We build cabinets and drawer units for clinics, schools and offices, and lost keys cause more of our service calls than any other fault.
We want a mechanical pushbutton lock with a turn knob for wooden doors and drawer fronts.

1. Volume is 50,000 a year. The cost aim is 12 euros each, assembled and packed.
2. No key and no battery. The owner sets the code, with the lock still on the door, from at least 900 possible codes.
3. It fits the slot that our door suppliers already rout: 140 x 25 mm with round ends, through doors 16 to 22 mm thick. No other holes in the door. The slot must be covered on the outside.
4. On the inside, nothing may stand more than 26 mm off the wood.
5. Our doors gain and lose about 1% of their thickness over the year. The lock must stay tight.
6. Buttons are at least 12 mm apart, centre to centre, and go down with less than 15 N.
7. The knob opens the lock within 100 degrees and with no more than 0.6 N m. A wrong entry can be cleared on the spot, and no code may stay in the lock once the door has been opened.
8. The door locks itself when it is pushed shut. The latch must stand out sideways at least 6 mm past the rest of the lock, to hold behind our strikes.
9. The locked door must hold against a pull of 300 N at the latch.
10. People will force the knob, by hand or with pliers, up to 5 N m. That must neither open the lock nor break it.
11. It is used in dry rooms and must do 50,000 openings without service.
12. The maker is a hardware factory with presses, turning, milling, die casting, injection moulding and assembly benches. Its suppliers cover springs, wire forming, sintered and injection moulded metal, cold heading, extrusions, forgings, rubber and sheet cutting, heat treatment, plating and painting.

The designer's answer:

**Nine hundred codes from one row**

Plain push-in pins remember only which buttons were used. Five of them give 31 codes. If the order counts too, five buttons pressed singly give 325. If buttons may also be pressed together, the count is 5 + 30 + 130 + 375 + 541 = 1,081. Four buttons on the same terms give 149. So I take five buttons, each used once, in any order and any grouping. They stand at a pitch of 13.5 mm, in line with the knob.

**Where 25 mm of mechanism can go**

The mechanism needs about 25 mm of depth and the latch another 14. A case screwed behind the door would stand out 39 mm, and 26 is allowed. Even with the latch beside it, the chamber and its 2.5 mm plate come to 28. So the chamber, 100 x 22 mm, goes into the slot, and the back plate, the latch and 3 to 9 mm of the chamber stay inside the room.

**One gap for every door**

If the faceplate simply followed the wood, it would move 6 mm against the chamber between the thinnest and thickest door. The button stroke is 3.3 mm, so that cannot work. Instead, two posts on the faceplate stand on bosses at the ends of the lock. M4 screws pull metal against metal and leave a fixed gap of 23.8 mm.

Loose horseshoes on the inside flanges fill what the door doesn't: packers of 1 mm, shims of 0.2 and a rubber pad of 2. With the pad, the squeeze is 0.4 to 0.6 mm. A door of 22 mm shrinks by 0.22 mm, which the pad has to follow. The flanges lie directly on the back plate; 2 mm higher, they would leave no room for the pad behind doors over 20.4 mm. A 16 mm door takes six packers at each end, so twelve come with each lock.

**Turning a press into a position**

Each button pushes a flat stem, which turns its own idler by two teeth of 20 degrees. At rest the idler has a gap of three teeth toward a long timing shaft. It turns one tooth alone, comes into mesh, and carries the timing shaft one tooth further. Every later press also turns the idlers that are already engaged. The angle of each idler, and of the code gear it drives, therefore records when its button was pressed.

All gears share one tooth form, module 0.5 with 18 teeth to the full circle, on 9 mm centres. That fits two gear columns into the chamber's width. A leaf spring indexes the timing shaft, and a comb of spring fingers holds the idlers at home.

**Testing the code before the bolt moves**

Each code gear carries a disc with one pocket. A steel slide with five toes tries all five at once. The toes stand 0.6 mm off the discs and need 2.6 mm of travel. A gear that is one tooth off blocks its toe.

The knob's cam pushes the slide with a pawl. The pawl's tip sweeps a radius of 10.0 mm and slips off the slide after just those 2.6 mm. The latch cam takes up the bolt only at 38 degrees, so a wrong code stops the knob's cam while the bolt is still out. After the test, a vane on the cam turns the timing shaft home and wipes the code. Turning the knob back by 70 degrees does the same for a wrong entry.

To change the code, a slide reached from inside shifts the code gears 2.4 mm out of mesh and onto the toes, which keep the pockets in line while a new code is entered.

**A knob that gives way**

With a solid knob, 5 N m would push the slide with 5,000 / 8.8 = 570 N. Each toe stands on a post 2.5 x 1.5 mm in section, with a lever of 4.4 mm. That gives about 1,600 MPa, more than hardened C45 stands. A shear pin would save the lock but cause a service call.

So the knob drives through two 4 mm balls, pressed into 3.2 mm holes at a radius of 6.5 mm. Each spring gives about 31 N. With greased parts at a friction of 0.15, each ball carries 2.6 times its spring force, so the knob slips at 2 x 31 x 2.6 x 6.5 = 1,050 N mm, or 1.0 N m. Over a friction of 0.1 to 0.2 the range is 0.8 to 1.4 N m. At 1.4 the toe's post sees about 450 MPa.

**Holding 300 N at the latch**

The bolt's nose is 7.2 mm thick and stands out 7 mm. A pull in the middle of that length bears on the latch case 3.5 mm further in. The weakest section of the zinc nose, where it is cut down for the cam, sees about 50 MPa. The case is 1.5 mm S355. It carries the load 5 mm past its screws and reaches about 250 MPa, against a yield of 355. The 2.5 mm back plate bends between the mounting screws at about 190 MPa.

**What 12 euros allows**

- Idlers and code gears come to half a million a year. Zinc die casting forms teeth, lugs, ramps and pockets in one shot, where cut brass gears would need several operations each. Only the bores are drilled.
- The frame is also cast in zinc, with its stops and bearing bosses. A folded steel frame would need these added. End castings, bolt, buttons, knob and faceplate follow the same route, with draft and cored backs.
- The timing shaft is cut from drawn brass pinion rod. Casting it along its 64 mm would taper it by 1.1 mm a side at 1 degree, a whole tooth height.
- Stems, slide, latch cam and clutch plate are blanked from C45 and hardened. Cover, back plate and latch case are stamped and zinc plated, which is enough in dry rooms.
- Control cam, pawl and reset arm are small, loaded and awkward to mill. They are injection moulded in metal and case hardened.
- The trim plate is moulded in ABS. Its lips enter the slot's ends whatever the door's thickness.
- Screws, balls, clip, pivot pin, clinch nuts and standoffs are standard parts. Coil springs are wound to order.

**Building from the frame outward**

Stems, key springs and buttons go into the frame first, then the leaf springs and the knob's return spring. Idlers, axle, timing shaft and reset arm follow. Next come the change slide, code gears, spacers and code shaft, then the control cam with its pawl. The cover brings the unlocking slide. End castings and back plate close the chamber, and the latch goes on underneath. Knob and clutch are built separately.

On the door, trim plate and faceplate are screwed to the chamber, then the knob's shaft slips in and one M3 screw from the rear holds it.

**Check against the brief**

1. Cost: not costed. The 87 pieces, the packing and the assembly have still to be priced against the 12 euros. Cast gears, blanked strip, as-cast end pieces and standard screws serve it.
2. Codes: met, 1,081, changed from inside the door.
3. Slot and doors: met. For the slot of 140 x 25 mm, the bosses are 139 x 24 and the trim plate 143 x 32; packing covers 16 to 22 mm.
4. Depth inside: met, 23.2 mm on a 16 mm door.
5. Wood movement: not shown yet. A 22 mm door, one shim and the pad make 24.2 mm in a gap of 23.8, and 1% of shrinkage takes 0.22 of those 0.4 mm. Whether the other 0.18 outlasts the rubber's set, the ABS plate's creep and the packing's tolerances has to be worked out. Without the pad the shrinkage would take half or all of a 0.2 to 0.4 mm grip, and at full grip the ABS would come near its yield round the posts and relax.
6. Buttons: pitch met at 13.5 mm. Force to be tested; I estimate 10 to 13 N greased, and dry parts may pass 15, so the detent must be softened or the grease proved to last.
7. Knob: angle met at 90 degrees, clearing at 70. Torque to be tested, estimated at 0.35 to 0.46 N m. Wiping on opening is to be tested too; I expect the code to be lost before the bolt is in.
8. Latch: reach met, 7 mm against 6. The bevel for shutting covers the outer 5.6 mm, so the strike must keep 1.4 mm clear of the latch case. That is open: the buyer must be asked whether his strikes do, and if not, the bevel must grow.
9. Pull: to be tested. The sums leave margin but omit the back plate's twist and the ABS trim plate, which alone keeps the lock from being drawn through the slot. Both must be calculated before release.
10. Forced knob: not met if the clutch runs dry; greased, to be tested. The clutch depends on its grease; from a friction of about 0.24 it passes more than 2 N m, and at about a third it jams. It needs smaller ball seats and stronger springs, sized to slip even when dry.
11. Life: to be tested. The zinc idlers run unhardened, and a hard press on a button while the knob holds the code gears loads their small teeth. That load must first be checked against the strength of zinc.

design.py (build123d, millimetres) builds the pieces and their assembly, and ends with product, the parts list, where each made piece names the folder of its shop programs. Its other words: bodies: what moves as one, the first standing still; joins: how the copies of a body hold; joints: a tree, each at 0 in the pose drawn; stops: copies that meet at the end of a range; couples: gears, screws, belts and cables; followers: pushed along until they touch; springs: their two ends; order: each copy with the way it comes from, and how far; show: about six seconds of the product at work; stands: false if it is held, hung or bolted down; mounted: what a wall, door or bench holds; beside: lies by the product; window: a spring in windows of both bodies; pushed: stays until it is moved on; bends: pressed aside as the other moves; yearly: how many are made in a year; spec: the ratings, loads, sizes and flows of such a product. Part 1 of 2:

FILE: design.py
from math import acos, cos, degrees, hypot, pi, radians, sin, tan

from build123d import *


# Buttons and knob along the lock
PITCH = 13.5
KEY_Y = [44 - PITCH * i for i in range(5)]
KNOB_Y = -33.5
CODE = ((2, 4), (3,))  # factory code: 2 and 4 together, then 3
DRAFT, CORE_DRAFT = 1, 1.2

# Back plate, end piece and end block; the bosses fill a door slot of 140 x 25
BACK_Z, BACK_T, BACK_W, BACK_FAR = 14, 2.5, 35, 80
BACK_NEAR, RIM_W = -66.5, 27  # tongue under the end piece, and rim of the end block
BACK_UNDER = BACK_Z - BACK_T
END_L, END_T, END_R = 24.5, 1.5, 3.5
DOOR_Z = BACK_Z + END_T  # the flanges lie on the back plate
BOSS_D, BOSS_Y, BOSS_Z, LEDGE_Y = 24, 57.5, 23, 57.3
MOUNT_Y = 61.5  # M4 mounting screws
TAB_Y, TAB_Z, TAB_W, TAB_T = 53.7, 21.5, 6, 3  # screw tabs of the frame
CLINCH_HOLE = 4.2  # M3 self-clinching nuts and standoffs

# On each flange, packers, shims and a rubber pad on top make a door of 16 to 22 up to 24.2 to 24.4, which squeezes the pad.
DOOR_T, DOOR_GRIP, PACKER_R, PACKER_WEB = 22, 0.2, 15.5, 3
PACKER_T, SHIM_T, DOOR_PAD_T = 1, 0.2, 2
PACKERS, SHIMS, DOOR_PADS, PACKER_STACK = 12, 8, 2, (17, BACK_FAR + 1)  # they come loose with the lock

# Trim plate, faceplate and buttons
TRIM_Z, TRIM_L, TRIM_W, TRIM_T, TRIM_BEVEL = DOOR_Z + DOOR_T + DOOR_PAD_T - DOOR_GRIP, 143, 32, 2.5, 1.8
FACE_L, FACE_W, FACE_T, FACE_BEVEL, PLINTH_H = 133, 19, 2, 1.5, 4.2
FACE_Z = TRIM_Z + TRIM_T + PLINTH_H
LIP_H, LIP_T, LIP_Y = 2.5, 1.5, 51  # two lips of the trim plate fill the ends of the door slot, however thin the door
PLINTH_W, POST_D, POST_H, POST_TAP, POST_DRILL = 14, 8.5, 11.5, 10, 11.2
LEG_BORE = 4.3  # each post runs on as a full tube that stands on the boss and hides the screw's shank
BUTTON_D, BUTTON_H, BUTTON_DOME, BUTTON_HOLE = 7.9, 6, 0.7, 8.3
FLANGE_D, FLANGE_T, BUTTON_BORE, STROKE = 9, 0.8, 5.6, 3.3  # the flange lands on the frame
FLANGE_PLAY = 0.9  # a side in the trim plate, which may lie off centre on the posts
BUTTON_Z = TRIM_Z + STROKE

# Cover and frame of the chamber
CHAMBER_L, COVER_W, COVER_T, COVER_H = 100, 22, 0.6, 25.1
WINDOW_W, WINDOW_H, WINDOW_Y, WINDOW_Z = 4, 11, -9, 26.5  # y from the button
STUD_Y, STUD_Z, STUD_HEAD, STUD_HEAD_T = 2, 19.6, 3.5, 0.6
STUD_D, STUD_HOLE, STUD_L, STUD_COLLAR, WASHER_D, WASHER_T = 2.6, 2, 3.25, 4.2, 7, 0.9
FLOOR_Z = BACK_Z + COVER_T
FRAME_W, ROOF_Z = 20.6, 36
GEAR_BAY, CAM_BAY = (-22.1, 46.1), (-47.3, -25)  # y under the roof
BEARING_D, BEARING_Z = 9.8, 31.6  # boss round the control cam's hub

# Gear train: code gear, idler and timing shaft are alike in their teeth
MODULE, TEETH, BACKLASH, FACE = 0.5, 18, 0.1, 2
STEP = 360 / TEETH
CENTRES = MODULE * TEETH
TIP_R, ROOT_R = CENTRES / 2 + MODULE, CENTRES / 2 - 1.25 * MODULE
CODE_X, TIMING_Z, MESH_ANGLE = -4.8, 20, 15
IDLER_X, IDLER_Z = CODE_X + CENTRES * cos(radians(MESH_ANGLE)), TIMING_Z + CENTRES
CODE_Z = IDLER_Z - CENTRES * sin(radians(MESH_ANGLE))
AXLE_D, BORE_D, AXLE_L = 3, 3.1, 75
CODE_Y, DISC_R, DISC_T, POCKET_W, POCKET_R = -3, 5.1, 2, 2.7, 2.7  # y from the button
IDLER_Y, IDLER_FACE, IDLER_L, HUB_D, HUB_L = -1.5, 3, PITCH - 0.05, 4.8, 3.5
PICKUP_L, PICKUP_R, LUG_R, LUG_BACK = 2.7, 5, 4, 75
RAMP_L, RAMP, RIM_END = 5.1, [(3.7, 51), (3.1, 67), (2.3, 81)], -55  # radius and angle
LEAD_IN, FIRST_TOOTH_R = 0.5, 4.7
SPACER_D, SPACER_L = 4.5, PITCH - FACE - DISC_T - 0.05
TIMING_Y, TIMING_L, PIVOT_L, PIVOT_DEPTH = -22.2, 64, 14, 7
NECK_D, NECK_W, NECK_Y = 7.4, 4, -2.2  # the pickups pass through necks of the timing shaft; y from the button
ARM_Y, ARM_R, ARM_T, ARM_L, ARM_HOME, ARM_OVERRUN = -25.1, 2.8, 2, 4.5, 165, 6  # reset arm
ARM_BOSS, ARM_BOSS_T, ARM_JOURNAL, ARM_HEX, ARM_PLUG = 4.4, 0.3, 3.2, 2.7, 3.5
ARM_SWING = 5 * STEP + ARM_OVERRUN
ARM_REACH = ARM_R * sin(radians(ARM_HOME)) + ARM_T / 2  # above and below the timing shaft's axis, at home

# Key stems: the toe pushes the idler's pickup, and the spur on the other edge stops its lug
STEM_T, STEM_LEFT, STEM_RIGHT, STEM_SHOULDER, STEM_PLAY = 1, -1.1, 1.7, 0.6, 0.15
LEVER, SPUR_H, TANG_W, TANG_L = 4.2, 3.85, 2.2, 3
STEM_Z = IDLER_Z + PICKUP_R * sin(radians(STEP))

# Idler spring and timing detent
COMB_T, COMB_R, COMB_X, SPINE_W, FINGER_W, FINGER_Y, FINGER_TAIL = 0.15, 0.6, -5.6, 4.2, 4, -7.3, 1
FINGER_ANGLE, FINGER_L, FINGER_NOSE = 24.5, 10.2, 75
COMB_SCREWS = [(COMB_X - SPINE_W / 2, y + FINGER_Y) for y in KEY_Y]
LEAF_T, LEAF_R, LEAF_W, LEAF_X, LEAF_ANGLE, LEAF_FLAT, LEAF_TAIL = 0.2, 0.8, 10, 4, 58, 0.3, 0.8
LEAF_Y = KEY_Y[2] + FINGER_Y + PITCH / 2
LEAF_SCREWS = [(LEAF_X + 2.2, LEAF_Y + side * LEAF_W / 4) for side in (-1, 1)]

# Unlocking slide and code change
SLIDE_X, SLIDE_T, SPINE_Z, TAIL_Z, TAIL_H, SHOULDER_Y = -7.9, 1.5, 22.3, 17.4, 1.8, 36.1
TOE_TIP, TOE_ROOT, TOE_L, TOE_POST, TOE_GAP = 2, 2.5, 2.2, 2.5, 0.6
SLIDE_TRAVEL = TOE_GAP + DISC_T  # to the pockets' floors, so that it drives a shifted code shaft right home
SHIFT, OVERSHIFT, CHANGE_W, CHANGE_LEG, CHANGE_Z, CHANGE_FOOT = 2.4, 0.2, 5, 3.2, 24, 7.5
CHANGE_Y = KEY_Y[0] + CODE_Y + 0.1 + CHANGE_W / 2
CODE_SHAFT_Y, CODE_HEAD_D, CODE_HEAD_L = -25.4, 4, 11.3
CODE_SHANK = CHANGE_Y - CHANGE_W / 2 - CODE_SHAFT_Y
CODE_CLIP_Y = KEY_Y[4] + CODE_Y - FACE - DISC_T - 0.05
CLICK_BALL, CLICK_HOLE = 3, 1.7
CLICK_Z = ROOF_Z - (CLICK_BALL**2 - CLICK_HOLE**2) ** 0.5 / 2

# Control cam. Clockwise, the pawl tries the code with the slide and lets it snap back; then the low vane clears the code,
# well before the bolt is in. Counterclockwise, the high vane clears a wrong entry. Heights are from the floor.
OPEN, CLEAR = 90, 70  # degrees
CAM_HUB, CAM_H, SOCKET_Z, SPIGOT_D, SPIGOT_AF, SPIGOT_BORE = 7.4, 18.6, 8.4, 6.2, 4.8, 3.3
LOW_R, LOW_T, LOW_ANGLE, LOW_END, DECK_END = 8.2, 2.4, 114, 150, 250
VANE_R, VANE_ANGLE, VANE_ROOT, VANE_BACK, VANE_TOP = 8.4, 29, (6, 8), -45, 10.4
DECK_Z, VANE_Z = (TIMING_Z - FLOOR_Z + side * (ARM_REACH + 0.03) for side in (-1, 1))  # the reset arm dwells on these lands
PAWL_PIVOT, PAWL_PIN, PAWL_PIN_L, PAWL_T, PAWL_SEAT, PAWL_FOLD = (-4.7, -3.2), 2.4, 3.2, 2.2, -6.7, 23
PAWL_TIP, PAWL_TIP_R, PAWL_RAKE = (-9.5, 0.8), 0.5, 35
TAIL_Y = KNOB_Y + ((hypot(*PAWL_TIP) + PAWL_TIP_R) ** 2 - SLIDE_X**2) ** 0.5 - SLIDE_TRAVEL

# The return spring's legs pinch the cam's peg and the frame's rib, which gives the knob its rest
PEG_X, PEG_Y, PEG_R, PEG_H, RIB_Y = (-3, -0.6), -5.3, 7.1, 17, -7.45
COIL_R, COIL_WIRE, COIL_Z, COIL_H, LEG_R, LEG_Y = 4.45, 0.8, 25.6, 5.2, 1, -9

# Knob, clutch and control shaft. To mount the lock, the spindle screw is undone from the rear and the knob drawn out with its shaft.
KNOB_Z, KNOB_D, KNOB_H, RIM_H, BLADE_L = FACE_Z + FACE_T + 1, 29, 22.5, 6, 27
BLADE_W, BARREL_R, DENT_Z, DENT_R, DENT_DEPTH = 11, 42, 15.5, 5, 1.1
RETAINER_Z, RETAINER_D, RETAINER_T, RETAINER_SCREW = 2, 26.6, 0.8, 11.4  # z from the knob's rim
KNOB_TAP, KNOB_DRILL = 6, 7  # M2
CLUTCH_D, CLUTCH_T, BALL_D, BALL_R, SEAT_D = 18.8, 1.5, 4, 6.5, 3.2
CLUTCH_Z = KNOB_Z + RETAINER_Z + RETAINER_T
BALL_Z = CLUTCH_Z + CLUTCH_T + (BALL_D**2 - SEAT_D**2) ** 0.5 / 2
SHAFT_D, SHAFT_AF, SHAFT_TAP, SHAFT_DRILL, COLLAR_D, COLLAR_T, RIVET_D, RIVET_T = 6, 4.5, 7.5, 8.5, 8, 2, 6.4, 0.9
SHAFT_Z = FLOOR_Z + SOCKET_Z
SHAFT_SQUARES = [(0, CAM_H - SOCKET_Z + 0.2), (CLUTCH_Z - SHAFT_Z, CLUTCH_Z + CLUTCH_T - SHAFT_Z)]

# Latch, about the control shaft
CASE_Y, CASE_W, CASE_T, CASE_R, CASE_TAB, CASE_TAB_H = -3.75, 24.5, 1.5, 1.5, 7.5, 13.5
CASE_X = -BACK_W / 2 - 0.1
LATCH_X = 21  # the case and a lip of the back plate guide the nose out to here
NOSE_D, NOSE_Y, NOSE_ROOT, BEVEL_LAND, BEVEL_L, THROW, BOLT_TRAVEL = 7.2, -1, LATCH_X - 3, 1, 5.6, 7, 7.5
BOLT_SIDES, BOLT_TAIL, PAD_D, ACCESS_D = (-10.5, 6.5), CASE_X + BOLT_TRAVEL, 4, 6.4
PILLAR_X, PILLAR_L, PILLAR_HOLE = 16, 10, 3.2
PILLARS = [(PILLAR_X, NOSE_Y + side * (NOSE_D + CLINCH_HOLE + 0.3) / 2) for side in (-1, 1)]
CASE_Z = BACK_Z - PILLAR_L
BOLT_Z = (CASE_Z + BACK_UNDER) / 2
LATCH_CAM_T, LATCH_HUB, LOBE_R, LOBE_X, LOBE_L, LOST_MOTION = 2, 5.2, 1.7, 0.6, 9.8, 38
LATCH_CAM_Z = BACK_UNDER - 0.2 - LATCH_CAM_T  # the latch cam takes a pull on the knob to the back plate
SEAT_X, SEAT_Y, SEAT_W, SEAT_H = -8, -6.1, 3.6, 3.5  # the case's tab that seats the bolt spring and guides the bolt's tail

# Compression springs: wire, outside diameter, active coils, free length, fitted length
KEY_SPRING = (0.4, 5.2, 6, 12.5, 8.2)
SLIDE_SPRING = (0.4, 3.3, 10, 13.4, 10.35)
BOLT_SPRING = (0.4, 3.6, 16, 23, 17)
CLUTCH_SPRING = (0.8, 4, 7, 11.8, 9.9)
CLICK_SPRING = (0.3, 2.9, 4, 5.6, 4.1)
PAWL_SPRING = (0.2, 1.8, 5, 4.6, 3.6)
CLUTCH_SPRING_Z, CLICK_SPRING_TOP = BALL_Z + 1.6, CLICK_Z - 1  # each ball nests in its spring's end coil

UP = (Align.CENTER, Align.CENTER, Align.MIN)
DOWN = (Align.CENTER, Align.CENTER, Align.MAX)


def polar(r, angle):
    return r * cos(radians(angle)), r * sin(radians(angle))


def level(z):
    return Plane.XY.offset(z)


def outline(corners):
    """A face through corners (x, y, radius)."""
    with BuildSketch(mode=Mode.PRIVATE) as face:
        Polygon(*[c[:2] for c in corners], align=None)
        for radius in {c[2] for c in corners} - {0}:
            fillet([v for v in face.vertices() if any(c[2] == radius and hypot(v.X - c[0], v.Y - c[1]) < 1e-4 for c in corners)], radius)
    return face.sketch


def between(x0, x1, y0, y1, radius=0):
    return [(x0, y0, radius), (x1, y0, radius), (x1, y1, radius), (x0, y1, radius)]


def oblong(x, y, width, length, radius):
    return between(x - width / 2, x + width / 2, y - length / 2, y + length / 2, radius)


def sector(radius, start, end):
    with BuildSketch(mode=Mode.PRIVATE) as face:
        with BuildLine():
            Polyline(polar(radius, start), (0, 0), polar(radius, end))
            ThreePointArc(polar(radius, start), polar(radius, (start + end) / 2), polar(radius, end))
        make_face()
    return face.sketch


def mirrored(half):
    return [*half, *[(-x, y, r) for x, y, r in reversed(half)]]


def flank(r):
    """Half the angle of a 20 degree involute tooth at radius r."""
    pressure = radians(20)
    roll = acos(min(1, CENTRES / 2 * cos(pressure) / r))
    return degrees((pi * MODULE - BACKLASH) / 2 / CENTRES + tan(pressure) - pressure - tan(roll) + roll)


FLANK = [(r, flank(r)) for r in (ROOT_R, CENTRES / 2 * cos(radians(20)), CENTRES / 2 + MODULE / 4, TIP_R)]


def gear(first, count=TEETH, slim=1):
    """A gear's face with count teeth, counterclockwise from the angle first; slim thins them."""
    with BuildSketch(mode=Mode.PRIVATE) as tooth:
        with BuildLine():
            for side in (-1, 1):
                _, base, middle, tip = [polar(r, side * slim * half) for r, half in FLANK]
                Line((0, 0), base)
                ThreePointArc(base, middle, tip)
            ThreePointArc(tip, (TIP_R, 0), (tip[0], -tip[1]))
        make_face()
    with BuildSketch(mode=Mode.PRIVATE) as face:
        Circle(ROOT_R)
        for n in range(count):
            add(tooth.sketch, rotation=first + n * STEP)
    return face.sketch


def drill(at, along, d, depth):
    """A drilled hole with its 118 degree point."""
    with Locations(Plane(at, z_dir=along)):
        Cylinder(d / 2, depth, align=UP, mode=Mode.SUBTRACT)
        with Locations((0, 0, depth)):
            Cone(d / 2, 0, 0.3 * d, align=UP, mode=Mode.SUBTRACT)


def bore(at, along, d, depth):
    with Locations(Plane(at, z_dir=along)):
        Cylinder(d / 2, depth, align=UP, mode=Mode.SUBTRACT)


# ---- Outside


def make_faceplate(machined=True):
    with BuildPart() as part:
        Box(FACE_W, FACE_L, FACE_T, align=UP)
        chamfer(part.faces().sort_by(Axis.Z)[-1].edges(), FACE_BEVEL)
        fillet([e for e in part.edges() if e.center().Z > FACE_T / 2], 1)
        with BuildSketch():
            SlotOverall(2 * MOUNT_Y, PLINTH_W, rotation=90)
        extrude(amount=-PLINTH_H, taper=DRAFT)
        with BuildSketch():
            SlotOverall(2 * MOUNT_Y - 3, PLINTH_W - 3, rotation=90)
        extrude(amount=-PLINTH_H, taper=-2, mode=Mode.SUBTRACT)
        with BuildSketch():
            with Locations((0, MOUNT_Y), (0, -MOUNT_Y)):
                Circle(POST_D / 2)
        extrude(amount=BOSS_Z - FACE_Z, taper=DRAFT)
        with BuildSketch(level(-POST_H)):
            with Locations((0, MOUNT_Y), (0, -MOUNT_Y)):
                Circle(LEG_BORE / 2)
        extrude(amount=BOSS_Z + POST_H - FACE_Z, taper=-2, mode=Mode.SUBTRACT)
        fillet([e for e in part.edges().filter_by_position(Axis.Z, 0, 0) if abs(e.center().X) < PLINTH_W / 2 + 1 and abs(e.center().Y) < FACE_L / 2], 0.3)
        with Locations(*[(0, y) for y in KEY_Y]):
            Cylinder(BUTTON_HOLE / 2, FACE_T, align=UP, mode=Mode.SUBTRACT)
        bore((0, KNOB_Y, 0), (0, 0, 1), SHAFT_D + 0.4, FACE_T)
        for y in (MOUNT_Y, -MOUNT_Y):
            with Locations((0, y, -POST_H)):
                Cone(1.5, 1.1, POST_DRILL, align=UP, mode=Mode.SUBTRACT)
            if machined:
                drill((0, y, -POST_H), (0, 0, 1), 3.3, POST_DRILL)
                bore((0, y, -POST_H), (0, 0, 1), 4, POST_TAP)
    return part.part


def make_trim_plate():
    with BuildPart() as part:
        with BuildSketch():
            RectangleRounded(TRIM_W, TRIM_L, TRIM_BEVEL + 0.2)
        extrude(amount=TRIM_T)
        chamfer(part.faces().sort_by(Axis.Z)[-1].edges(), TRIM_BEVEL)
        with BuildSketch():
            SlotCenterToCenter(2 * BOSS_Y, BOSS_D, rotation=90)
            SlotCenterToCenter(2 * BOSS_Y, BOSS_D - 2 * LIP_T, rotation=90, mode=Mode.SUBTRACT)
            Rectangle(TRIM_W, 2 * LIP_Y, mode=Mode.SUBTRACT)
        extrude(amount=-LIP_H, taper=DRAFT)
        with BuildSketch():
            with Locations(*[(0, y) for y in KEY_Y]):
                Circle(FLANGE_D / 2 + FLANGE_PLAY)
            with Locations((0, KNOB_Y), (0, MOUNT_Y), (0, -MOUNT_Y)):
                Circle(POST_D / 2 + 0.1)
        extrude(amount=TRIM_T, mode=Mode.SUBTRACT)
    return part.part


def make_button():
    """A cup over the key spring, pressed on the stem's tang. Its origin is under the flange."""
    top, seat = FACE_Z + BUTTON_H - BUTTON_Z, KEY_SPRING[4] - STROKE
    edge = BUTTON_D / 2 - 0.1, top - BUTTON_DOME
    with BuildPart() as part:
        with BuildSketch(Plane.XZ) as section:
            with BuildLine():
                Polyline((0, top), (0, seat), (BUTTON_BORE / 2, seat), (BUTTON_BORE / 2 + 0.15, 0), (FLANGE_D / 2, 0), (FLANGE_D / 2, FLANGE_T), (BUTTON_D / 2, FLANGE_T), edge)
                TangentArc((0, top), edge, tangent=(1, 0))
            make_face()
            fillet(section.vertices().sort_by_distance((*edge, 0))[0], 0.4)
        revolve(axis=Axis.Z)
        with Locations((0, 0, seat)):
            Box(TANG_W - 0.08, STEM_T, TANG_L, align=UP, mode=Mode.SUBTRACT)
    return part.part


def knob_flank():
    """One side of the grip blade with the skirt's shoulder: a barrel about an upright axis beyond the other side."""
    top, foot = BARREL_R - 0.2, BARREL_R + 2
    with BuildPart(mode=Mode.PRIVATE) as part:
        with BuildSketch(Plane.XZ) as section:
            Polygon((0, -1), (foot + 12, -1), (foot + 12, RIM_H - 1), (foot, RIM_H + 1.5), (top, KNOB_H + 1), (0, KNOB_H + 1), align=None)
            fillet(section.vertices().sort_by_distance((foot, RIM_H + 1.5, 0))[0], 4.5)
        revolve(axis=Axis.Z)
    return part.part.moved(Location((BLADE_W / 2 - BARREL_R, 0, 0), (0, 0, 180)))


def make_knob(machined=True):
    ceiling = RETAINER_Z + RETAINER_T + CLUTCH_T + 0.2
    with BuildPart() as part:
        with BuildSketch(Plane.XZ) as section:
            with BuildLine():
                Polyline((0, KNOB_H), (0, 0), (KNOB_D / 2, 0), (BLADE_L / 2, KNOB_H - 1.5))
                TangentArc((0, KNOB_H), (BLADE_L / 2, KNOB_H - 1.5), tangent=(1, 0))
            make_face()
            fillet(section.vertices().sort_by_distance((BLADE_L / 2, KNOB_H, 0))[0], 2.5)
        revolve(axis=Axis.Z)
        for angle in (0, 180):
            add(knob_flank().rotate(Axis.Z, angle), mode=Mode.INTERSECT)
        fillet([e for e in part.edges() if e.bounding_box().min.Z > 1 and abs(e.center().X) > 2 and e.geom_type != GeomType.CIRCLE], 1)
        with Locations(*[(side * (BLADE_W / 2 + 0.8 - DENT_DEPTH + DENT_R), 0, DENT_Z) for side in (-1, 1)]):  # finger dents
            Cylinder(DENT_R, KNOB_D, rotation=(90, 0, 0), mode=Mode.SUBTRACT)
        Cone(RETAINER_D / 2 + 0.4, RETAINER_D / 2 + 0.3, RETAINER_Z + RETAINER_T, align=UP, mode=Mode.SUBTRACT)
        fillet(part.edges(Select.LAST).sort_by(Axis.Z)[-1], 0.3)
        Cylinder(CLUTCH_D / 2 + 0.1, ceiling, align=UP, mode=Mode.SUBTRACT)
        with Locations((0, 0, ceiling)):
            Cone(3.8, 3.4, KNOB_H - ceiling - 3, align=UP, mode=Mode.SUBTRACT)
        fillet(part.edges(Select.LAST).sort_by(Axis.Z)[-1], 1.5)
        for side in (-1, 1):
            with Locations((0, side * BALL_R, ceiling)):
                Cone(BALL_D / 2 + 0.2, BALL_D / 2 + 0.03, CLUTCH_SPRING_Z + CLUTCH_SPRING[4] - KNOB_Z - ceiling, align=UP, mode=Mode.SUBTRACT)
            with Locations((0, side * RETAINER_SCREW, RETAINER_Z + RETAINER_T)):
                Cone(0.75, 0.6, 4, align=UP, mode=Mode.SUBTRACT)
            if machined:
                drill((0, side * RETAINER_SCREW, RETAINER_Z + RETAINER_T), (0, 0, 1), 1.6, KNOB_DRILL)
                bore((0, side * RETAINER_SCREW, RETAINER_Z + RETAINER_T), (0, 0, 1), 2, KNOB_TAP)
    return part.part

def end_casting(width, radius):
    """A boss that carries a tab of the frame, with a flange that bears on the door. Its origin lies on the back plate, at the end of the chamber."""
    y0, wall = CHAMBER_L / 2, 2
    top, ledge = BOSS_Z - BACK_Z, TAB_Z - BACK_Z
    with BuildPart(mode=Mode.PRIVATE) as part:
        with BuildSketch():
            RectangleRounded(width, 2 * END_L, radius)
        extrude(amount=END_T)
        chamfer(part.faces().sort_by(Axis.Z)[-1].edges(), 0.4)
        with BuildSketch(level(END_T / 2)):  # the boss rises from within the flange
            SlotCenterToCenter(2 * (BOSS_Y - y0), BOSS_D, rotation=90)
        extrude(amount=top - END_T / 2, taper=2)
        fillet([e for face in part.faces() for foot in face.inner_wires() for e in foot.edges()], 0.5)
        with Locations((0, 0, ledge)):
            Box(BACK_W, 2 * (LEDGE_Y - y0), top, align=UP, mode=Mode.SUBTRACT)
        with BuildSketch():  # cored from below
            SlotCenterToCenter(2 * (BOSS_Y - y0), BOSS_D - 2 * wall, rotation=90)
        extrude(amount=ledge - wall, taper=2.5, mode=Mode.SUBTRACT)
        with BuildSketch(level(ledge - wall)):
            with Locations((0, (TAB_Y + MOUNT_Y) / 2 - y0)):
                SlotCenterToCenter(MOUNT_Y - TAB_Y, 9.5, rotation=90)
        extrude(amount=wall - ledge, taper=2)
        fillet(part.edges().filter_by_position(Axis.Z, ledge - wall - 0.1, ledge - wall + 0.1), 0.4)
        for y, d in ((TAB_Y, 3.4), (MOUNT_Y, 4.5)):
            with Locations((0, y - y0)):
                Cone(d / 2, d / 2 + 0.3, top, align=UP, mode=Mode.SUBTRACT)
        with Locations((-6, 13.5, top), (6, 13.5, top)):  # ejector marks
            Cylinder(2, 0.1, align=DOWN, mode=Mode.SUBTRACT)
        split(bisect_by=Plane.XZ, keep=Keep.BOTTOM)
    return part.part


def make_end_piece():
    return end_casting(BACK_W, END_R)


def make_end_block():
    return end_casting(RIM_W, RIM_W / 2 - 0.5)


BACK_OUTLINE = mirrored([(BOSS_D / 2, BACK_NEAR, 3), (BOSS_D / 2, -CHAMBER_L / 2 - 1, 1), (BACK_W / 2, -CHAMBER_L / 2 - 1, 1), (BACK_W / 2, BACK_FAR, END_R)])
BACK_OUTLINE[2:3] = [(LATCH_X, -CHAMBER_L / 2 - 1, 2), (LATCH_X, KNOB_Y + 10, 2), (BACK_W / 2, KNOB_Y + 14, 2)]  # the lip over the latch
BACK_HOLES = [(0, KNOB_Y, SPIGOT_D + 0.2), (0, MOUNT_Y, 4.5), (0, -MOUNT_Y, 4.5), (0, TAB_Y, CLINCH_HOLE), (0, -TAB_Y, CLINCH_HOLE), *[(x, KNOB_Y + y, CLINCH_HOLE) for x, y in PILLARS]]
CHANGE_SLOT = oblong(CODE_X, CHANGE_Y - SHIFT / 2 + OVERSHIFT, CHANGE_LEG + 0.1, CHANGE_W + SHIFT + 0.1, 0.5)
PACKER_L = BOSS_Y - CHAMBER_L / 2 + PACKER_R
PACKER_OUTLINE = mirrored([(PACKER_R - PACKER_WEB, PACKER_L - PACKER_WEB, PACKER_R - PACKER_WEB - 0.1), (PACKER_R - PACKER_WEB, 0, 1), (PACKER_R, 0, 1), (PACKER_R, PACKER_L, PACKER_R - 0.1)])


def plate(corners, thickness, holes=(), windows=()):
    with BuildPart() as part:
        with BuildSketch():
            add(outline(corners))
            for x, y, d in holes:
                with Locations((x, y)):
                    Circle(d / 2, mode=Mode.SUBTRACT)
            for window in windows:
                add(outline(window), mode=Mode.SUBTRACT)
        extrude(amount=thickness)
    return part.part


def make_back_plate():
    return plate(BACK_OUTLINE, BACK_T, BACK_HOLES, [CHANGE_SLOT])


def make_door_packer():
    """A horseshoe that lies on a flange, round its boss."""
    return plate(PACKER_OUTLINE, PACKER_T)


def make_door_shim():
    return plate(PACKER_OUTLINE, SHIM_T)


def make_door_pad():
    """Rubber of 50 Shore A; it keeps the door clamped as the wood shrinks and swells."""
    return plate(PACKER_OUTLINE, DOOR_PAD_T)


COVER_HOLE = SPIGOT_D + 0.3
COVER_SLOT = oblong(CODE_X, CHANGE_Y - SHIFT / 2, CHANGE_LEG + 0.6, CHANGE_W + SHIFT + 0.6, 0.5)


def make_cover():
    with BuildPart() as part:
        with BuildSketch(Plane.XZ):
            w, t = COVER_W / 2, COVER_T
            add(outline([(-w, COVER_H, 0), (-w, 0, 2 * t), (w, 0, 2 * t), (w, COVER_H, 0), (w - t, COVER_H, 0), (w - t, t, t), (t - w, t, t), (t - w, COVER_H, 0)]))
        extrude(amount=CHAMBER_L / 2, both=True)
        with BuildSketch(Plane.YZ):
            with Locations(*[(y + WINDOW_Y, WINDOW_Z - BACK_Z) for y in KEY_Y]):
                RectangleRounded(WINDOW_W, WINDOW_H, 1)
            with Locations((STUD_Y, STUD_Z - BACK_Z)):
                Circle(STUD_HOLE / 2)
        extrude(amount=-COVER_W, mode=Mode.SUBTRACT)
        with BuildSketch():
            add(outline(COVER_SLOT))
            with Locations((0, KNOB_Y)):
                Circle(COVER_HOLE / 2)
        extrude(amount=COVER_T, mode=Mode.SUBTRACT)
    return part.part


# ---- Chamber

# Holes of the frame: mouth, direction, diameter, depth
END_WALL, TO_PARTITION = 4, CHAMBER_L / 2 + GEAR_BAY[0] + 1  # the partition is drilled through the near wall
FRAME_REAMED = [
    ((IDLER_X, CHAMBER_L / 2, IDLER_Z), (0, -1, 0), AXLE_D + 0.03, END_WALL),  # the idler axle slides in here
    ((IDLER_X, -CHAMBER_L / 2, IDLER_Z), (0, 1, 0), AXLE_D - 0.03, TO_PARTITION),  # and is pressed into the partition
    ((IDLER_X, CHAMBER_L / 2, TIMING_Z), (0, -1, 0), AXLE_D - 0.03, END_WALL),  # pivot pin, pressed
]
FRAME_DRILLED = [
    ((IDLER_X, -CHAMBER_L / 2, TIMING_Z), (0, 1, 0), ARM_JOURNAL + 0.1, TO_PARTITION),  # reset arm
    ((CODE_X, CHAMBER_L / 2, CODE_Z), (0, -1, 0), CODE_HEAD_D + 0.1, END_WALL),  # head of the code shaft
    ((CODE_X, -CHAMBER_L / 2, CODE_Z), (0, 1, 0), BORE_D, TO_PARTITION),  # its tip
    ((0, KNOB_Y, TRIM_Z), (0, 0, -1), SHAFT_D + 0.1, TRIM_Z - BEARING_Z),  # control shaft
]
FRAME_TAPS = COMB_SCREWS + LEAF_SCREWS  # M2


def frame_lugs():
    """What hangs from the roof: its outline, the height at which that outline holds, and its foot."""
    vane_top, vane_foot, partition = FLOOR_Z + VANE_TOP, FLOOR_Z + VANE_Z, CAM_BAY[1] + 1
    root, tip = (Vector(0, KNOB_Y) + polar(r, angle + CLEAR) for r, angle in (VANE_ROOT, (VANE_R, VANE_ANGLE)))
    inner, outer = (root + (tip - root) * part for part in (0.4, 1.4))
    (arm_x, arm_z), slope = polar(ARM_R, ARM_HOME - ARM_SWING), radians(180 - ARM_HOME - ARM_OVERRUN)
    arm_top = TIMING_Z + ARM_T / 2 / cos(slope) - (arm_x + ARM_T / 2) * tan(slope)
    return [
        (between(PEG_X[0] + 0.1, PEG_X[1], CAM_BAY[0] - 1, KNOB_Y + RIB_Y), vane_top, vane_foot),  # rib: the spring's rest, and the clockwise stop
        ([(inner.X, inner.Y, 0), (outer.X, outer.Y, 0), (CODE_X - 2.5, outer.Y, 0), (CODE_X - 2.5, inner.Y, 0)], vane_top, vane_foot),  # counterclockwise stop
        (between(IDLER_X + arm_x + ARM_T / 2, 9, ARM_Y - 1.5, partition), TIMING_Z + arm_z, arm_top),  # both stops of the reset arm
        (between(IDLER_X - 2.8, IDLER_X + 2.8, partition, KEY_Y[4] + IDLER_Y + HUB_L - IDLER_L - 0.1), IDLER_Z, IDLER_Z - 3),  # thrust pad of the idlers
    ]


def make_frame(machined=True):
    """In the lock's own coordinates."""
    with BuildPart() as part:
        for z in (TRIM_Z, FLOOR_Z):
            with BuildSketch(level(TAB_Z)):
                Rectangle(FRAME_W, CHAMBER_L)
            extrude(amount=z - TAB_Z, taper=DRAFT)
        chamfer(part.faces().sort_by(Axis.Z)[0].edges().filter_by(Axis.Y), 0.3)  # clears the cover's bends
        with BuildSketch(level(ROOF_Z)):
            for bay in (GEAR_BAY, CAM_BAY):
                add(outline(between(-FRAME_W, FRAME_W, *bay)))
        extrude(amount=FLOOR_Z - ROOF_Z, taper=-CORE_DRAFT, mode=Mode.SUBTRACT)
        with BuildSketch(level(TAB_Z)):
            for side in (-1, 1):
                with Locations((0, side * (TAB_Y - 1.5))):
                    SlotOverall(TAB_W + 3, TAB_W, rotation=90)
            Rectangle(FRAME_W, CHAMBER_L - 2, mode=Mode.SUBTRACT)
            with Locations((0, TAB_Y), (0, -TAB_Y)):
                Circle(1.7, mode=Mode.SUBTRACT)
        extrude(amount=TAB_T)
        with BuildSketch(level(ROOF_Z)):
            with Locations((0, KNOB_Y)):
                Circle(BEARING_D / 2)
        extrude(amount=BEARING_Z - ROOF_Z, taper=CORE_DRAFT)
        for corners, z, foot in frame_lugs():
            with BuildSketch(level(ROOF_Z)):
                add(outline(corners))
                offset(amount=(ROOF_Z - z) * tan(radians(CORE_DRAFT)), kind=Kind.INTERSECTION)
            extrude(amount=foot - ROOF_Z, taper=CORE_DRAFT)
        fillet([e for e in part.edges().filter_by_position(Axis.Z, ROOF_Z, ROOF_Z) if abs(e.center().X) < FRAME_W / 2 - 0.3], 0.3)
        with Locations((SLIDE_X - SLIDE_T / 2, 10, FLOOR_Z)):
            Box(SLIDE_T + 0.2, 85, TAIL_Z + 0.2 - FLOOR_Z, align=UP, mode=Mode.SUBTRACT)
        with BuildSketch(level(FLOOR_Z)):  # room for the pawl's tip
            add(outline(between(-5.4, 2, CAM_BAY[1], GEAR_BAY[0])))
        extrude(amount=LOW_T + 0.2, mode=Mode.SUBTRACT)
        with Locations(*[((STEM_LEFT + STEM_RIGHT) / 2, y, ROOF_Z) for y in KEY_Y]):
            Box(STEM_RIGHT - STEM_LEFT + STEM_PLAY, STEM_T + 0.2, TRIM_Z - ROOF_Z, align=UP, mode=Mode.SUBTRACT)
        with Locations((CODE_X, CHANGE_Y, ROOF_Z), (CODE_X, CHANGE_Y - SHIFT, ROOF_Z)):
            Cylinder(CLICK_HOLE / 2, 0.6, align=UP, mode=Mode.SUBTRACT)
        with Locations((0, KNOB_Y, BEARING_Z)):
            Cone(CAM_HUB / 2 + 0.2, CAM_HUB / 2 + 0.15, FLOOR_Z + CAM_H + 0.3 - BEARING_Z, align=UP, mode=Mode.SUBTRACT)
            Cone(SHAFT_D / 2 - 0.2, SHAFT_D / 2 - 0.5, TRIM_Z - BEARING_Z, align=UP, mode=Mode.SUBTRACT)
        if machined:
            for hole in FRAME_REAMED + FRAME_DRILLED:
                bore(*hole)
            for x, y in FRAME_TAPS:
                bore((x, y, TRIM_Z), (0, 0, -1), 2, TRIM_Z - ROOF_Z)
    return part.part


def stem_corners():
    """From the toe up. The notch beside the spur clears the lug of an idler that has been used; the shoulder rests under the roof."""
    toe, back, roof, seat = IDLER_X - LEVER, STEM_LEFT - STEM_SHOULDER, ROOF_Z - STEM_Z, TRIM_Z + KEY_SPRING[4] - STEM_Z
    return [
        (back, 0, 0.2), (toe, 0, 0.2), (toe, SPUR_H - 0.5, 0.5), (STEM_RIGHT - 0.9, SPUR_H + 1.15, 0.3), (STEM_RIGHT, SPUR_H, 0.15),
        (STEM_RIGHT, seat, 0), (TANG_W / 2, seat, 0), (TANG_W / 2, seat + TANG_L, 0.3), (-TANG_W / 2, seat + TANG_L, 0.3), (STEM_LEFT, roof, 0), (back, roof, 0)]


def make_stem():
    return plate(stem_corners(), STEM_T)


def make_idler(machined=True):
    """Three teeth are missing toward the timing shaft. The idler spring runs down the ramp and holds the pickup against the stem."""
    with BuildPart() as part:
        with BuildSketch():
            add(gear(270 + 2 * STEP, TEETH - 3))
            with Locations(Rot(0, 0, 270 - 2 * STEP) * Pos(FIRST_TOOTH_R, 0)):  # the first tooth is short, to come into mesh
                Rectangle(1, 1, align=(Align.MIN, Align.CENTER), mode=Mode.SUBTRACT)
        extrude(amount=IDLER_FACE)
        with BuildSketch():
            add(sector(LUG_R, LUG_BACK, LUG_BACK + 45))
            with Locations(Rot(0, 0, -2 * STEP) * Pos(STEM_RIGHT - IDLER_X + 0.05, 0)):  # after two teeth this flat meets the stem's spur
                Rectangle(LUG_R, 2 * LUG_R, align=(Align.MAX, Align.CENTER), mode=Mode.SUBTRACT)
            add(sector(PICKUP_R, 180 - STEP, 190))
            Circle(HUB_D / 2 + 0.2)
        extrude(amount=-PICKUP_L, taper=DRAFT)
        with BuildSketch(level(IDLER_FACE)):
            with BuildLine():
                rim = CenterArc((0, 0), RAMP[0][0], RIM_END, RAMP[0][1] - RIM_END)
                ramp = ThreePointArc(*[polar(*point) for point in RAMP])
                Polyline(ramp @ 1, (0, 0), rim @ 0)
            make_face()
        extrude(amount=RAMP_L, taper=DRAFT / 2)
        for z, length in ((0, -HUB_L), (IDLER_FACE, IDLER_L - HUB_L - IDLER_FACE)):
            with BuildSketch(level(z)):
                Circle(HUB_D / 2 + 0.05)
            extrude(amount=length, taper=DRAFT)
        with Locations((0, 0, -HUB_L)):
            Cone(1.35, 1.05, 8, align=UP, mode=Mode.SUBTRACT)
        if machined:
            Hole(BORE_D / 2)
    return part.part


def make_code_gear(machined=True):
    with BuildPart() as part:
        for z, slim in ((0, 0.2), (LEAD_IN, 1)):  # pointed ends find the idler's teeth after a code change
            with BuildSketch(level(z)):
                add(gear(STEP / 2, slim=slim))
        loft(ruled=True)
        extrude(part.faces().sort_by(Axis.Z)[-1], amount=FACE - LEAD_IN)
        with BuildSketch(level(FACE)):
            Circle(DISC_R)
            with Locations((-DISC_R, 0)):
                RectangleRounded(2 * (DISC_R - POCKET_R), POCKET_W, 0.2, mode=Mode.SUBTRACT)
        extrude(amount=DISC_T)
        Cone(1.35, 1.2, FACE + DISC_T, align=UP, mode=Mode.SUBTRACT)
        if machined:
            Hole(BORE_D / 2)
    return part.part


def tube(outside, inside, length):
    with BuildPart() as part:
        Cylinder(outside / 2, length, align=UP)
        Hole(inside / 2)
    return part.part


def make_spacer():
    return tube(SPACER_D, BORE_D, SPACER_L)


def groove(z, d, width):
    """A groove in a piece that is turned about z."""
    with Locations((0, 0, z)):
        Cylinder(d, width, align=UP, mode=Mode.SUBTRACT)
        Cylinder(d / 2, width, align=UP)


TIMING_NECKS = [TIMING_Y - y - NECK_Y - NECK_W for y in KEY_Y[1:]]  # the shaft ends short of the first key


def make_timing_shaft():
    with BuildPart() as part:
        with BuildSketch():
            add(gear(90 + STEP / 2))
        extrude(amount=-TIMING_L)
        for z in TIMING_NECKS:
            groove(z, NECK_D, NECK_W)
        drill((0, 0, -TIMING_L), (0, 0, 1), BORE_D, PIVOT_DEPTH)
        drill((0, 0, 0), (0, 0, -1), ARM_HEX, ARM_PLUG + 2)
        with BuildSketch():
            RegularPolygon(ARM_HEX / 2, 6, major_radius=False)
        extrude(amount=-ARM_PLUG - 0.5, mode=Mode.SUBTRACT)
    return part.part


def make_reset_arm():
    """One blade for each vane of the control cam; a small boss takes their thrust."""
    journal = TIMING_Y - ARM_Y
    with BuildPart() as part:
        with BuildSketch():
            SlotCenterToCenter(2 * ARM_R, ARM_T, rotation=ARM_HOME)
        extrude(amount=ARM_L, taper=0.5)
        Cylinder(ARM_BOSS / 2, ARM_BOSS_T, align=DOWN)
        Cylinder(ARM_JOURNAL / 2, journal, align=DOWN)
        with BuildSketch(level(-journal)):
            RegularPolygon(ARM_HEX / 2 + 0.025, 6, major_radius=False)
        extrude(amount=-ARM_PLUG)
        chamfer(part.faces().sort_by(Axis.Z)[0].edges(), 0.3)
    return part.part


def pin(d, length, edge=0.3):
    with BuildPart() as part:
        Cylinder(d / 2, length, align=UP)
        chamfer(part.edges().filter_by(GeomType.CIRCLE), edge)
    return part.part


def make_idler_axle():
    return pin(AXLE_D, AXLE_L)


def turned(profile):
    with BuildPart() as part:
        with BuildSketch(Plane.XZ):
            Polygon(*profile, align=None)
        revolve(axis=Axis.Z)
    return part.part


CODE_SHAFT_PROFILE = [
    (0, 0), (AXLE_D / 2 - 0.3, 0), (AXLE_D / 2, 0.3), (AXLE_D / 2, CODE_SHANK), (CODE_HEAD_D / 2, CODE_SHANK),
    (CODE_HEAD_D / 2, CODE_SHANK + CODE_HEAD_L - 0.4), (CODE_HEAD_D / 2 - 0.4, CODE_SHANK + CODE_HEAD_L), (0, CODE_SHANK + CODE_HEAD_L)]
GROOVE_W, CODE_GROOVE_D = 0.55, 1.9  # for DIN 6799 1.9
CODE_GROOVE = CODE_CLIP_Y - GROOVE_W - CODE_SHAFT_Y


def make_code_shaft():
    with BuildPart() as part:
        add(turned(CODE_SHAFT_PROFILE))
        groove(CODE_GROOVE, CODE_GROOVE_D, GROOVE_W)
    return part.part


def make_change_slide(machined=True):
    """Carries the code shaft by a leg that stands out of the back plate; a ball clicks into the roof at both ends of the move."""
    top, seat = ROOF_Z - 0.2 - CHANGE_Z, CLICK_SPRING_TOP - CLICK_SPRING[4] - CHANGE_Z
    with BuildPart() as part:
        with BuildSketch():
            Rectangle(CHANGE_W + 1, CHANGE_W)
        extrude(amount=top, taper=DRAFT)
        with BuildSketch():
            Rectangle(CHANGE_LEG, CHANGE_W)
        extrude(amount=CHANGE_FOOT - CHANGE_Z, taper=DRAFT)
        with Locations((0, 0, seat)):
            Cone(CLICK_BALL / 2, CLICK_BALL / 2 + 0.15, top - seat, align=UP, mode=Mode.SUBTRACT)
        if machined:
            bore((0, CHANGE_W / 2, CODE_Z - CHANGE_Z), (0, -1, 0), CODE_HEAD_D - 0.03, CHANGE_W)
    return part.part


def slide_corners():
    """The comb in y and z: a tail at each end, and a tapered toe that centres each code gear; at rest the last toe stands against the partition."""
    start, end, foot = TAIL_Y, CHAMBER_L / 2 - 0.5, FLOOR_Z + 0.1
    corners = [(start, TAIL_Z, 0.3), (start, foot, 0.3), (SHOULDER_Y, foot, 0), (SHOULDER_Y, TAIL_Z - TAIL_H, 0), (end, TAIL_Z - TAIL_H, 0.5), (end, TAIL_Z, 0.5), (SHOULDER_Y, TAIL_Z, 0), (SHOULDER_Y, SPINE_Z, 0.5)]
    for y in KEY_Y:
        tip = y + CODE_Y - FACE - DISC_T - TOE_GAP
        root, back = tip - TOE_L, tip - TOE_L - TOE_POST
        corners += [(root, SPINE_Z, 0.5), (root, CODE_Z - TOE_ROOT / 2, 0.2), (tip, CODE_Z - TOE_TIP / 2, 0.2), (tip, CODE_Z + TOE_TIP / 2, 0.2)]
        corners += [(root, CODE_Z + TOE_ROOT / 2, 0), (back, CODE_Z + TOE_ROOT / 2, 0.5), (back, SPINE_Z if y > KEY_Y[4] else TAIL_Z, 0.5)]
    return corners


SLIDE_SLOT = oblong(STUD_Y - SLIDE_TRAVEL / 2 - 0.2, STUD_Z, STUD_D + SLIDE_TRAVEL + 1.2, STUD_D + 0.4, 1)


def make_unlocking_slide():
    return plate(slide_corners(), SLIDE_T, windows=[SLIDE_SLOT])


STUD_BODY = [(STUD_HOLE / 2, COVER_T), (STUD_D / 2, COVER_T), (STUD_D / 2, STUD_L), (STUD_COLLAR / 2, STUD_L), (STUD_COLLAR / 2, STUD_L + 0.6), (0, STUD_L + 0.6)]


def make_stud():
    """A shoulder rivet: the slide runs on its shoulder, and its tail is spun over outside the cover."""
    return turned([(0, -0.2), (STUD_HOLE / 2 - 0.2, -STUD_HEAD_T), (STUD_HEAD / 2 - 0.4, -STUD_HEAD_T), (STUD_HEAD / 2, -0.2), (STUD_HEAD / 2, 0), (STUD_HOLE / 2, 0), *STUD_BODY])

def make_stud_washer():
    """Keeps the unlocking slide off the cover, in line with the code gears' pockets."""
    return tube(WASHER_D, STUD_D + 0.1, WASHER_T)

def make_idler_spring():
    """Its origin is at the root of the fingers, on the face that lies against the roof."""
    r = COMB_R + COMB_T / 2
    with BuildPart() as part:
        with BuildSketch(Plane.XZ) as side:
            with BuildLine() as path:
                root = JernArc((0, -COMB_T / 2), (1, 0), r, -FINGER_ANGLE)
                arm = Line(root @ 1, root @ 1 + (root % 1) * FINGER_L)
                nose = JernArc(arm @ 1, arm % 1, r, FINGER_NOSE)
                Line(nose @ 1, nose @ 1 + (nose % 1) * FINGER_TAIL)
            trace(line_width=COMB_T)
        finger = extrude(amount=FINGER_W / 2, both=True, mode=Mode.PRIVATE)
        with Locations(*[(0, y + FINGER_Y) for y in KEY_Y]):
            add(finger)
        with BuildSketch():
            with Locations((-SPINE_W / 2, KEY_Y[2] + FINGER_Y)):
                Rectangle(SPINE_W, 4 * PITCH + FINGER_W)
            with Locations(*[(x - COMB_X, y) for x, y in COMB_SCREWS]):
                Circle(1.1, mode=Mode.SUBTRACT)
        extrude(amount=-COMB_T)
    return part.part


def detent_runs():
    """Straight lengths of the detent, each with the bend that follows; its nose lies on the tips of two teeth of the timing shaft."""
    r, slope = LEAF_R + LEAF_T / 2, radians(LEAF_ANGLE)
    along, across = polar(TIP_R, STEP / 2 - flank(TIP_R))
    x, z = polar(along + ((LEAF_R + LEAF_T) ** 2 - across**2) ** 0.5, STEP / 2)
    leg_x = IDLER_X + x + r - 2 * r * cos(slope) + LEAF_FLAT * sin(slope)
    knee_z = TIMING_Z + z + 2 * r * sin(slope) + LEAF_FLAT * cos(slope)
    return [(leg_x - r - LEAF_X, -90), (ROOF_Z - LEAF_T / 2 - r - knee_z, -LEAF_ANGLE), (LEAF_FLAT, 2 * LEAF_ANGLE)]


def make_detent():
    """A leaf spring; its origin is at the end of its foot, on the face that lies against the roof."""
    with BuildPart() as part:
        with BuildSketch(Plane.XZ):
            with BuildLine():
                at, way = Vector(0, -LEAF_T / 2), Vector(1, 0)
                for length, angle in detent_runs():
                    bend = JernArc(Line(at, at + way * length) @ 1, way, LEAF_R + LEAF_T / 2, angle)
                    at, way = bend @ 1, bend % 1
                Line(at, at + way * LEAF_TAIL)
            trace(line_width=LEAF_T)
        extrude(amount=LEAF_W / 2, both=True)
        with Locations(*[(x - LEAF_X, y - LEAF_Y) for x, y in LEAF_SCREWS]):
            Cylinder(1.1, LEAF_T, align=DOWN, mode=Mode.SUBTRACT)
    return part.part


# ---- Control shaft, clutch and latch

SQUARE, LATCH_SQUARE = (oblong(0, 0, across + 0.1, across + 0.1, 0.5) for across in (SHAFT_AF, SPIGOT_AF))
SHAFT_BODY = [
    (0, 0), (SHAFT_D / 2 - 0.5, 0), (SHAFT_D / 2, 0.5), (SHAFT_D / 2, SHAFT_SQUARES[1][0] - COLLAR_T), (COLLAR_D / 2, SHAFT_SQUARES[1][0] - COLLAR_T),
    (COLLAR_D / 2, SHAFT_SQUARES[1][0]), (SHAFT_D / 2, SHAFT_SQUARES[1][0]), (SHAFT_D / 2, SHAFT_SQUARES[1][1])]
RIVET_HEAD = [(RIVET_D / 2, SHAFT_SQUARES[1][1]), (RIVET_D / 2, SHAFT_SQUARES[1][1] + 0.3), (RIVET_D / 2 - 1, SHAFT_SQUARES[1][1] + RIVET_T), (0, SHAFT_SQUARES[1][1] + RIVET_T)]


def make_control_shaft(top=RIVET_HEAD, machined=True):
    """It slips into the control cam and is tapped for the spindle screw; its top is spun over the clutch plate."""
    with BuildPart() as part:
        add(turned(SHAFT_BODY + top))
        for z0, z1 in SHAFT_SQUARES:
            with BuildSketch(level(z0)):
                Circle(SHAFT_D)
                Rectangle(SHAFT_AF, SHAFT_AF, mode=Mode.SUBTRACT)
            extrude(amount=z1 - z0, mode=Mode.SUBTRACT)
        if machined:
            drill((0, 0, 0), (0, 0, 1), 2.5, SHAFT_DRILL)
            bore((0, 0, 0), (0, 0, 1), 3, SHAFT_TAP)
    return part.part


def make_control_cam():
    """Two vanes swing the reset arm home, one for each way of the knob; the pawl and its spring lie under the deck.
    The hub runs in the frame and the spigot in the back plate, so the chamber stays set when the shaft is drawn."""
    tip, spigot = polar(VANE_R, VANE_ANGLE), FLOOR_Z - LATCH_CAM_Z
    with BuildPart() as part:
        Cylinder(CAM_HUB / 2, CAM_H, align=UP)
        for z, top, end in ((0, LOW_T, LOW_END), (LOW_T, DECK_Z, DECK_END)):  # low vane and deck
            with BuildSketch(level(z)):
                add(sector(LOW_R, LOW_ANGLE, end))
            extrude(amount=top - z)
        fillet(part.edges().filter_by_position(Axis.Z, DECK_Z - 0.01, DECK_Z + 0.01).filter_by(GeomType.LINE).sort_by(Axis.Y)[-1], 0.5)
        with Locations((PAWL_SEAT, 0, 0)):
            Box(2 * PAWL_SPRING[4], PAWL_SPRING[1] + 0.2, LOW_T, align=UP, mode=Mode.SUBTRACT)
        with Locations((*PAWL_PIVOT, LOW_T)):
            Cylinder(PAWL_PIN / 2 + 1.1, PAWL_PIN_L, align=UP)
            Cylinder(PAWL_PIN / 2 + 0.05, PAWL_PIN_L, align=UP, mode=Mode.SUBTRACT)
        for y, top in ((0, VANE_TOP), (PEG_Y, PEG_H)):  # the return spring's peg, on a web
            with BuildSketch(level(LOW_T)):
                add(outline(between(*PEG_X, -PEG_R, y)))
                Circle(PEG_R, mode=Mode.INTERSECT)
            extrude(amount=top - LOW_T)
        for z in (PEG_H, CAM_H):  # lead-ins for the spring
            chamfer(part.edges().filter_by_position(Axis.Z, z - 0.01, z + 0.01), 0.3)
        with BuildSketch(level(VANE_Z)) as vane:  # raked, so that it pushes the blade across; its root passes inside the rib
            Polygon(polar(*VANE_ROOT), (VANE_ROOT[0], PEG_X[1]), (2 * VANE_R, PEG_X[1]), tip, align=None)
            Circle(VANE_R, mode=Mode.INTERSECT)
            fillet(vane.vertices().sort_by(Axis.Y)[-1], 0.4)
            add(sector(PEG_R, VANE_BACK, VANE_ROOT[1]))
        extrude(amount=VANE_TOP - VANE_Z)
        Cylinder(SPIGOT_D / 2, spigot, align=DOWN)
        with BuildSketch(level(-spigot)):
            Circle(SPIGOT_D)
            Rectangle(SPIGOT_AF, SPIGOT_AF, mode=Mode.SUBTRACT)
        extrude(amount=LATCH_CAM_T, mode=Mode.SUBTRACT)
        with BuildSketch(level(SOCKET_Z)):
            add(outline(SQUARE))
        extrude(amount=CAM_H, mode=Mode.SUBTRACT)
        Hole(SPIGOT_BORE / 2)
    return part.part


def make_pawl():
    """About the control shaft. Its heel bears on the cam's hub while the tip pushes the slide; on the way back it folds past the slide."""
    x, front, back = PAWL_TIP[0] - PAWL_TIP_R / tan(radians(45 - PAWL_RAKE / 2)), PAWL_TIP[1] + PAWL_TIP_R, -4.9
    with BuildPart() as part:
        with BuildSketch():
            add(outline([
                (x, front, PAWL_TIP_R), (x + (front - back) * tan(radians(PAWL_RAKE)), back, 1.5), (-1, back, 0.5), (-1, -3.4, 0.2),
                (-3.4, -2.4, 0.5), (-4.5, -1, 0.5), (PAWL_SEAT, -1, 0), (PAWL_SEAT, front, 0.3)]))
            Circle(CAM_HUB / 2, mode=Mode.SUBTRACT)
        extrude(amount=PAWL_T)
        with Locations((*PAWL_PIVOT, PAWL_T)):
            Cylinder(PAWL_PIN / 2, PAWL_PIN_L, align=UP)
    return part.part


def spring_leg(side):
    """The return spring's leg on the left (-1) or right (1) of the peg: the angle at which it leaves the coil, its knee and its tip."""
    x, z = PEG_X[side > 0] + side * COIL_WIRE / 2, COIL_H if side < 0 else 0
    angle = -degrees(acos((x - side * LEG_R) / (COIL_R + LEG_R)))
    return angle, Vector(x, polar(COIL_R + LEG_R, angle)[1], z), Vector(x, LEG_Y, z)


def make_return_spring():
    """A torsion spring round the cam's hub. Its legs cross, so that either way of the knob winds it up."""
    with BuildPart() as part:
        with Locations((0, 0, -COIL_WIRE / 2)):
            add(tube(2 * COIL_R + COIL_WIRE, 2 * COIL_R - COIL_WIRE, COIL_H + COIL_WIRE))
        for side in (-1, 1):
            angle, knee, tip = spring_leg(side)
            with BuildLine() as path:
                TangentArc(Line(tip, knee) @ 1, (*polar(COIL_R, angle), knee.Z), tangent=(0, 1, 0))
            with BuildSketch(Plane(tip, z_dir=(0, 1, 0))):
                Circle(COIL_WIRE / 2 - 0.01)
            sweep(path=path.line)
    return part.part


def disc(d, thickness, holes, windows=()):
    with BuildPart() as part:
        with BuildSketch():
            Circle(d / 2)
            for x, y, size in holes:
                with Locations((x, y)):
                    Circle(size / 2, mode=Mode.SUBTRACT)
            for window in windows:
                add(outline(window), mode=Mode.SUBTRACT)
        extrude(amount=thickness)
    return part.part


CLUTCH_HOLES = [(0, BALL_R, SEAT_D), (0, -BALL_R, SEAT_D)]
RETAINER_HOLES = [(0, 0, COLLAR_D + 0.2), (0, RETAINER_SCREW, 2.2), (0, -RETAINER_SCREW, 2.2)]


def make_clutch_plate():
    return disc(CLUTCH_D, CLUTCH_T, CLUTCH_HOLES, [SQUARE])


def make_retainer():
    return disc(RETAINER_D, RETAINER_T, RETAINER_HOLES)


def latch_cam_corners():
    """A round hub with one round-tipped lobe, whose flank is parallel to the bolt's lug when they meet."""
    hub, tip = LATCH_HUB, LOBE_R - 0.05
    corners = [(LOBE_X, -hub, 0.4), (LOBE_X, -LOBE_L, tip), (LOBE_X + 2 * LOBE_R, -LOBE_L, tip), (hub, 0, 0.5), (hub, hub, hub - 0.1), (-hub, hub, hub - 0.1), (-hub, -hub, hub - 0.1)]
    return [(*tuple(Vector(x, y).rotate(Axis.Z, LOST_MOTION))[:2], r) for x, y, r in corners]


def make_latch_cam():
    return plate(latch_cam_corners(), LATCH_CAM_T, windows=[LATCH_SQUARE])
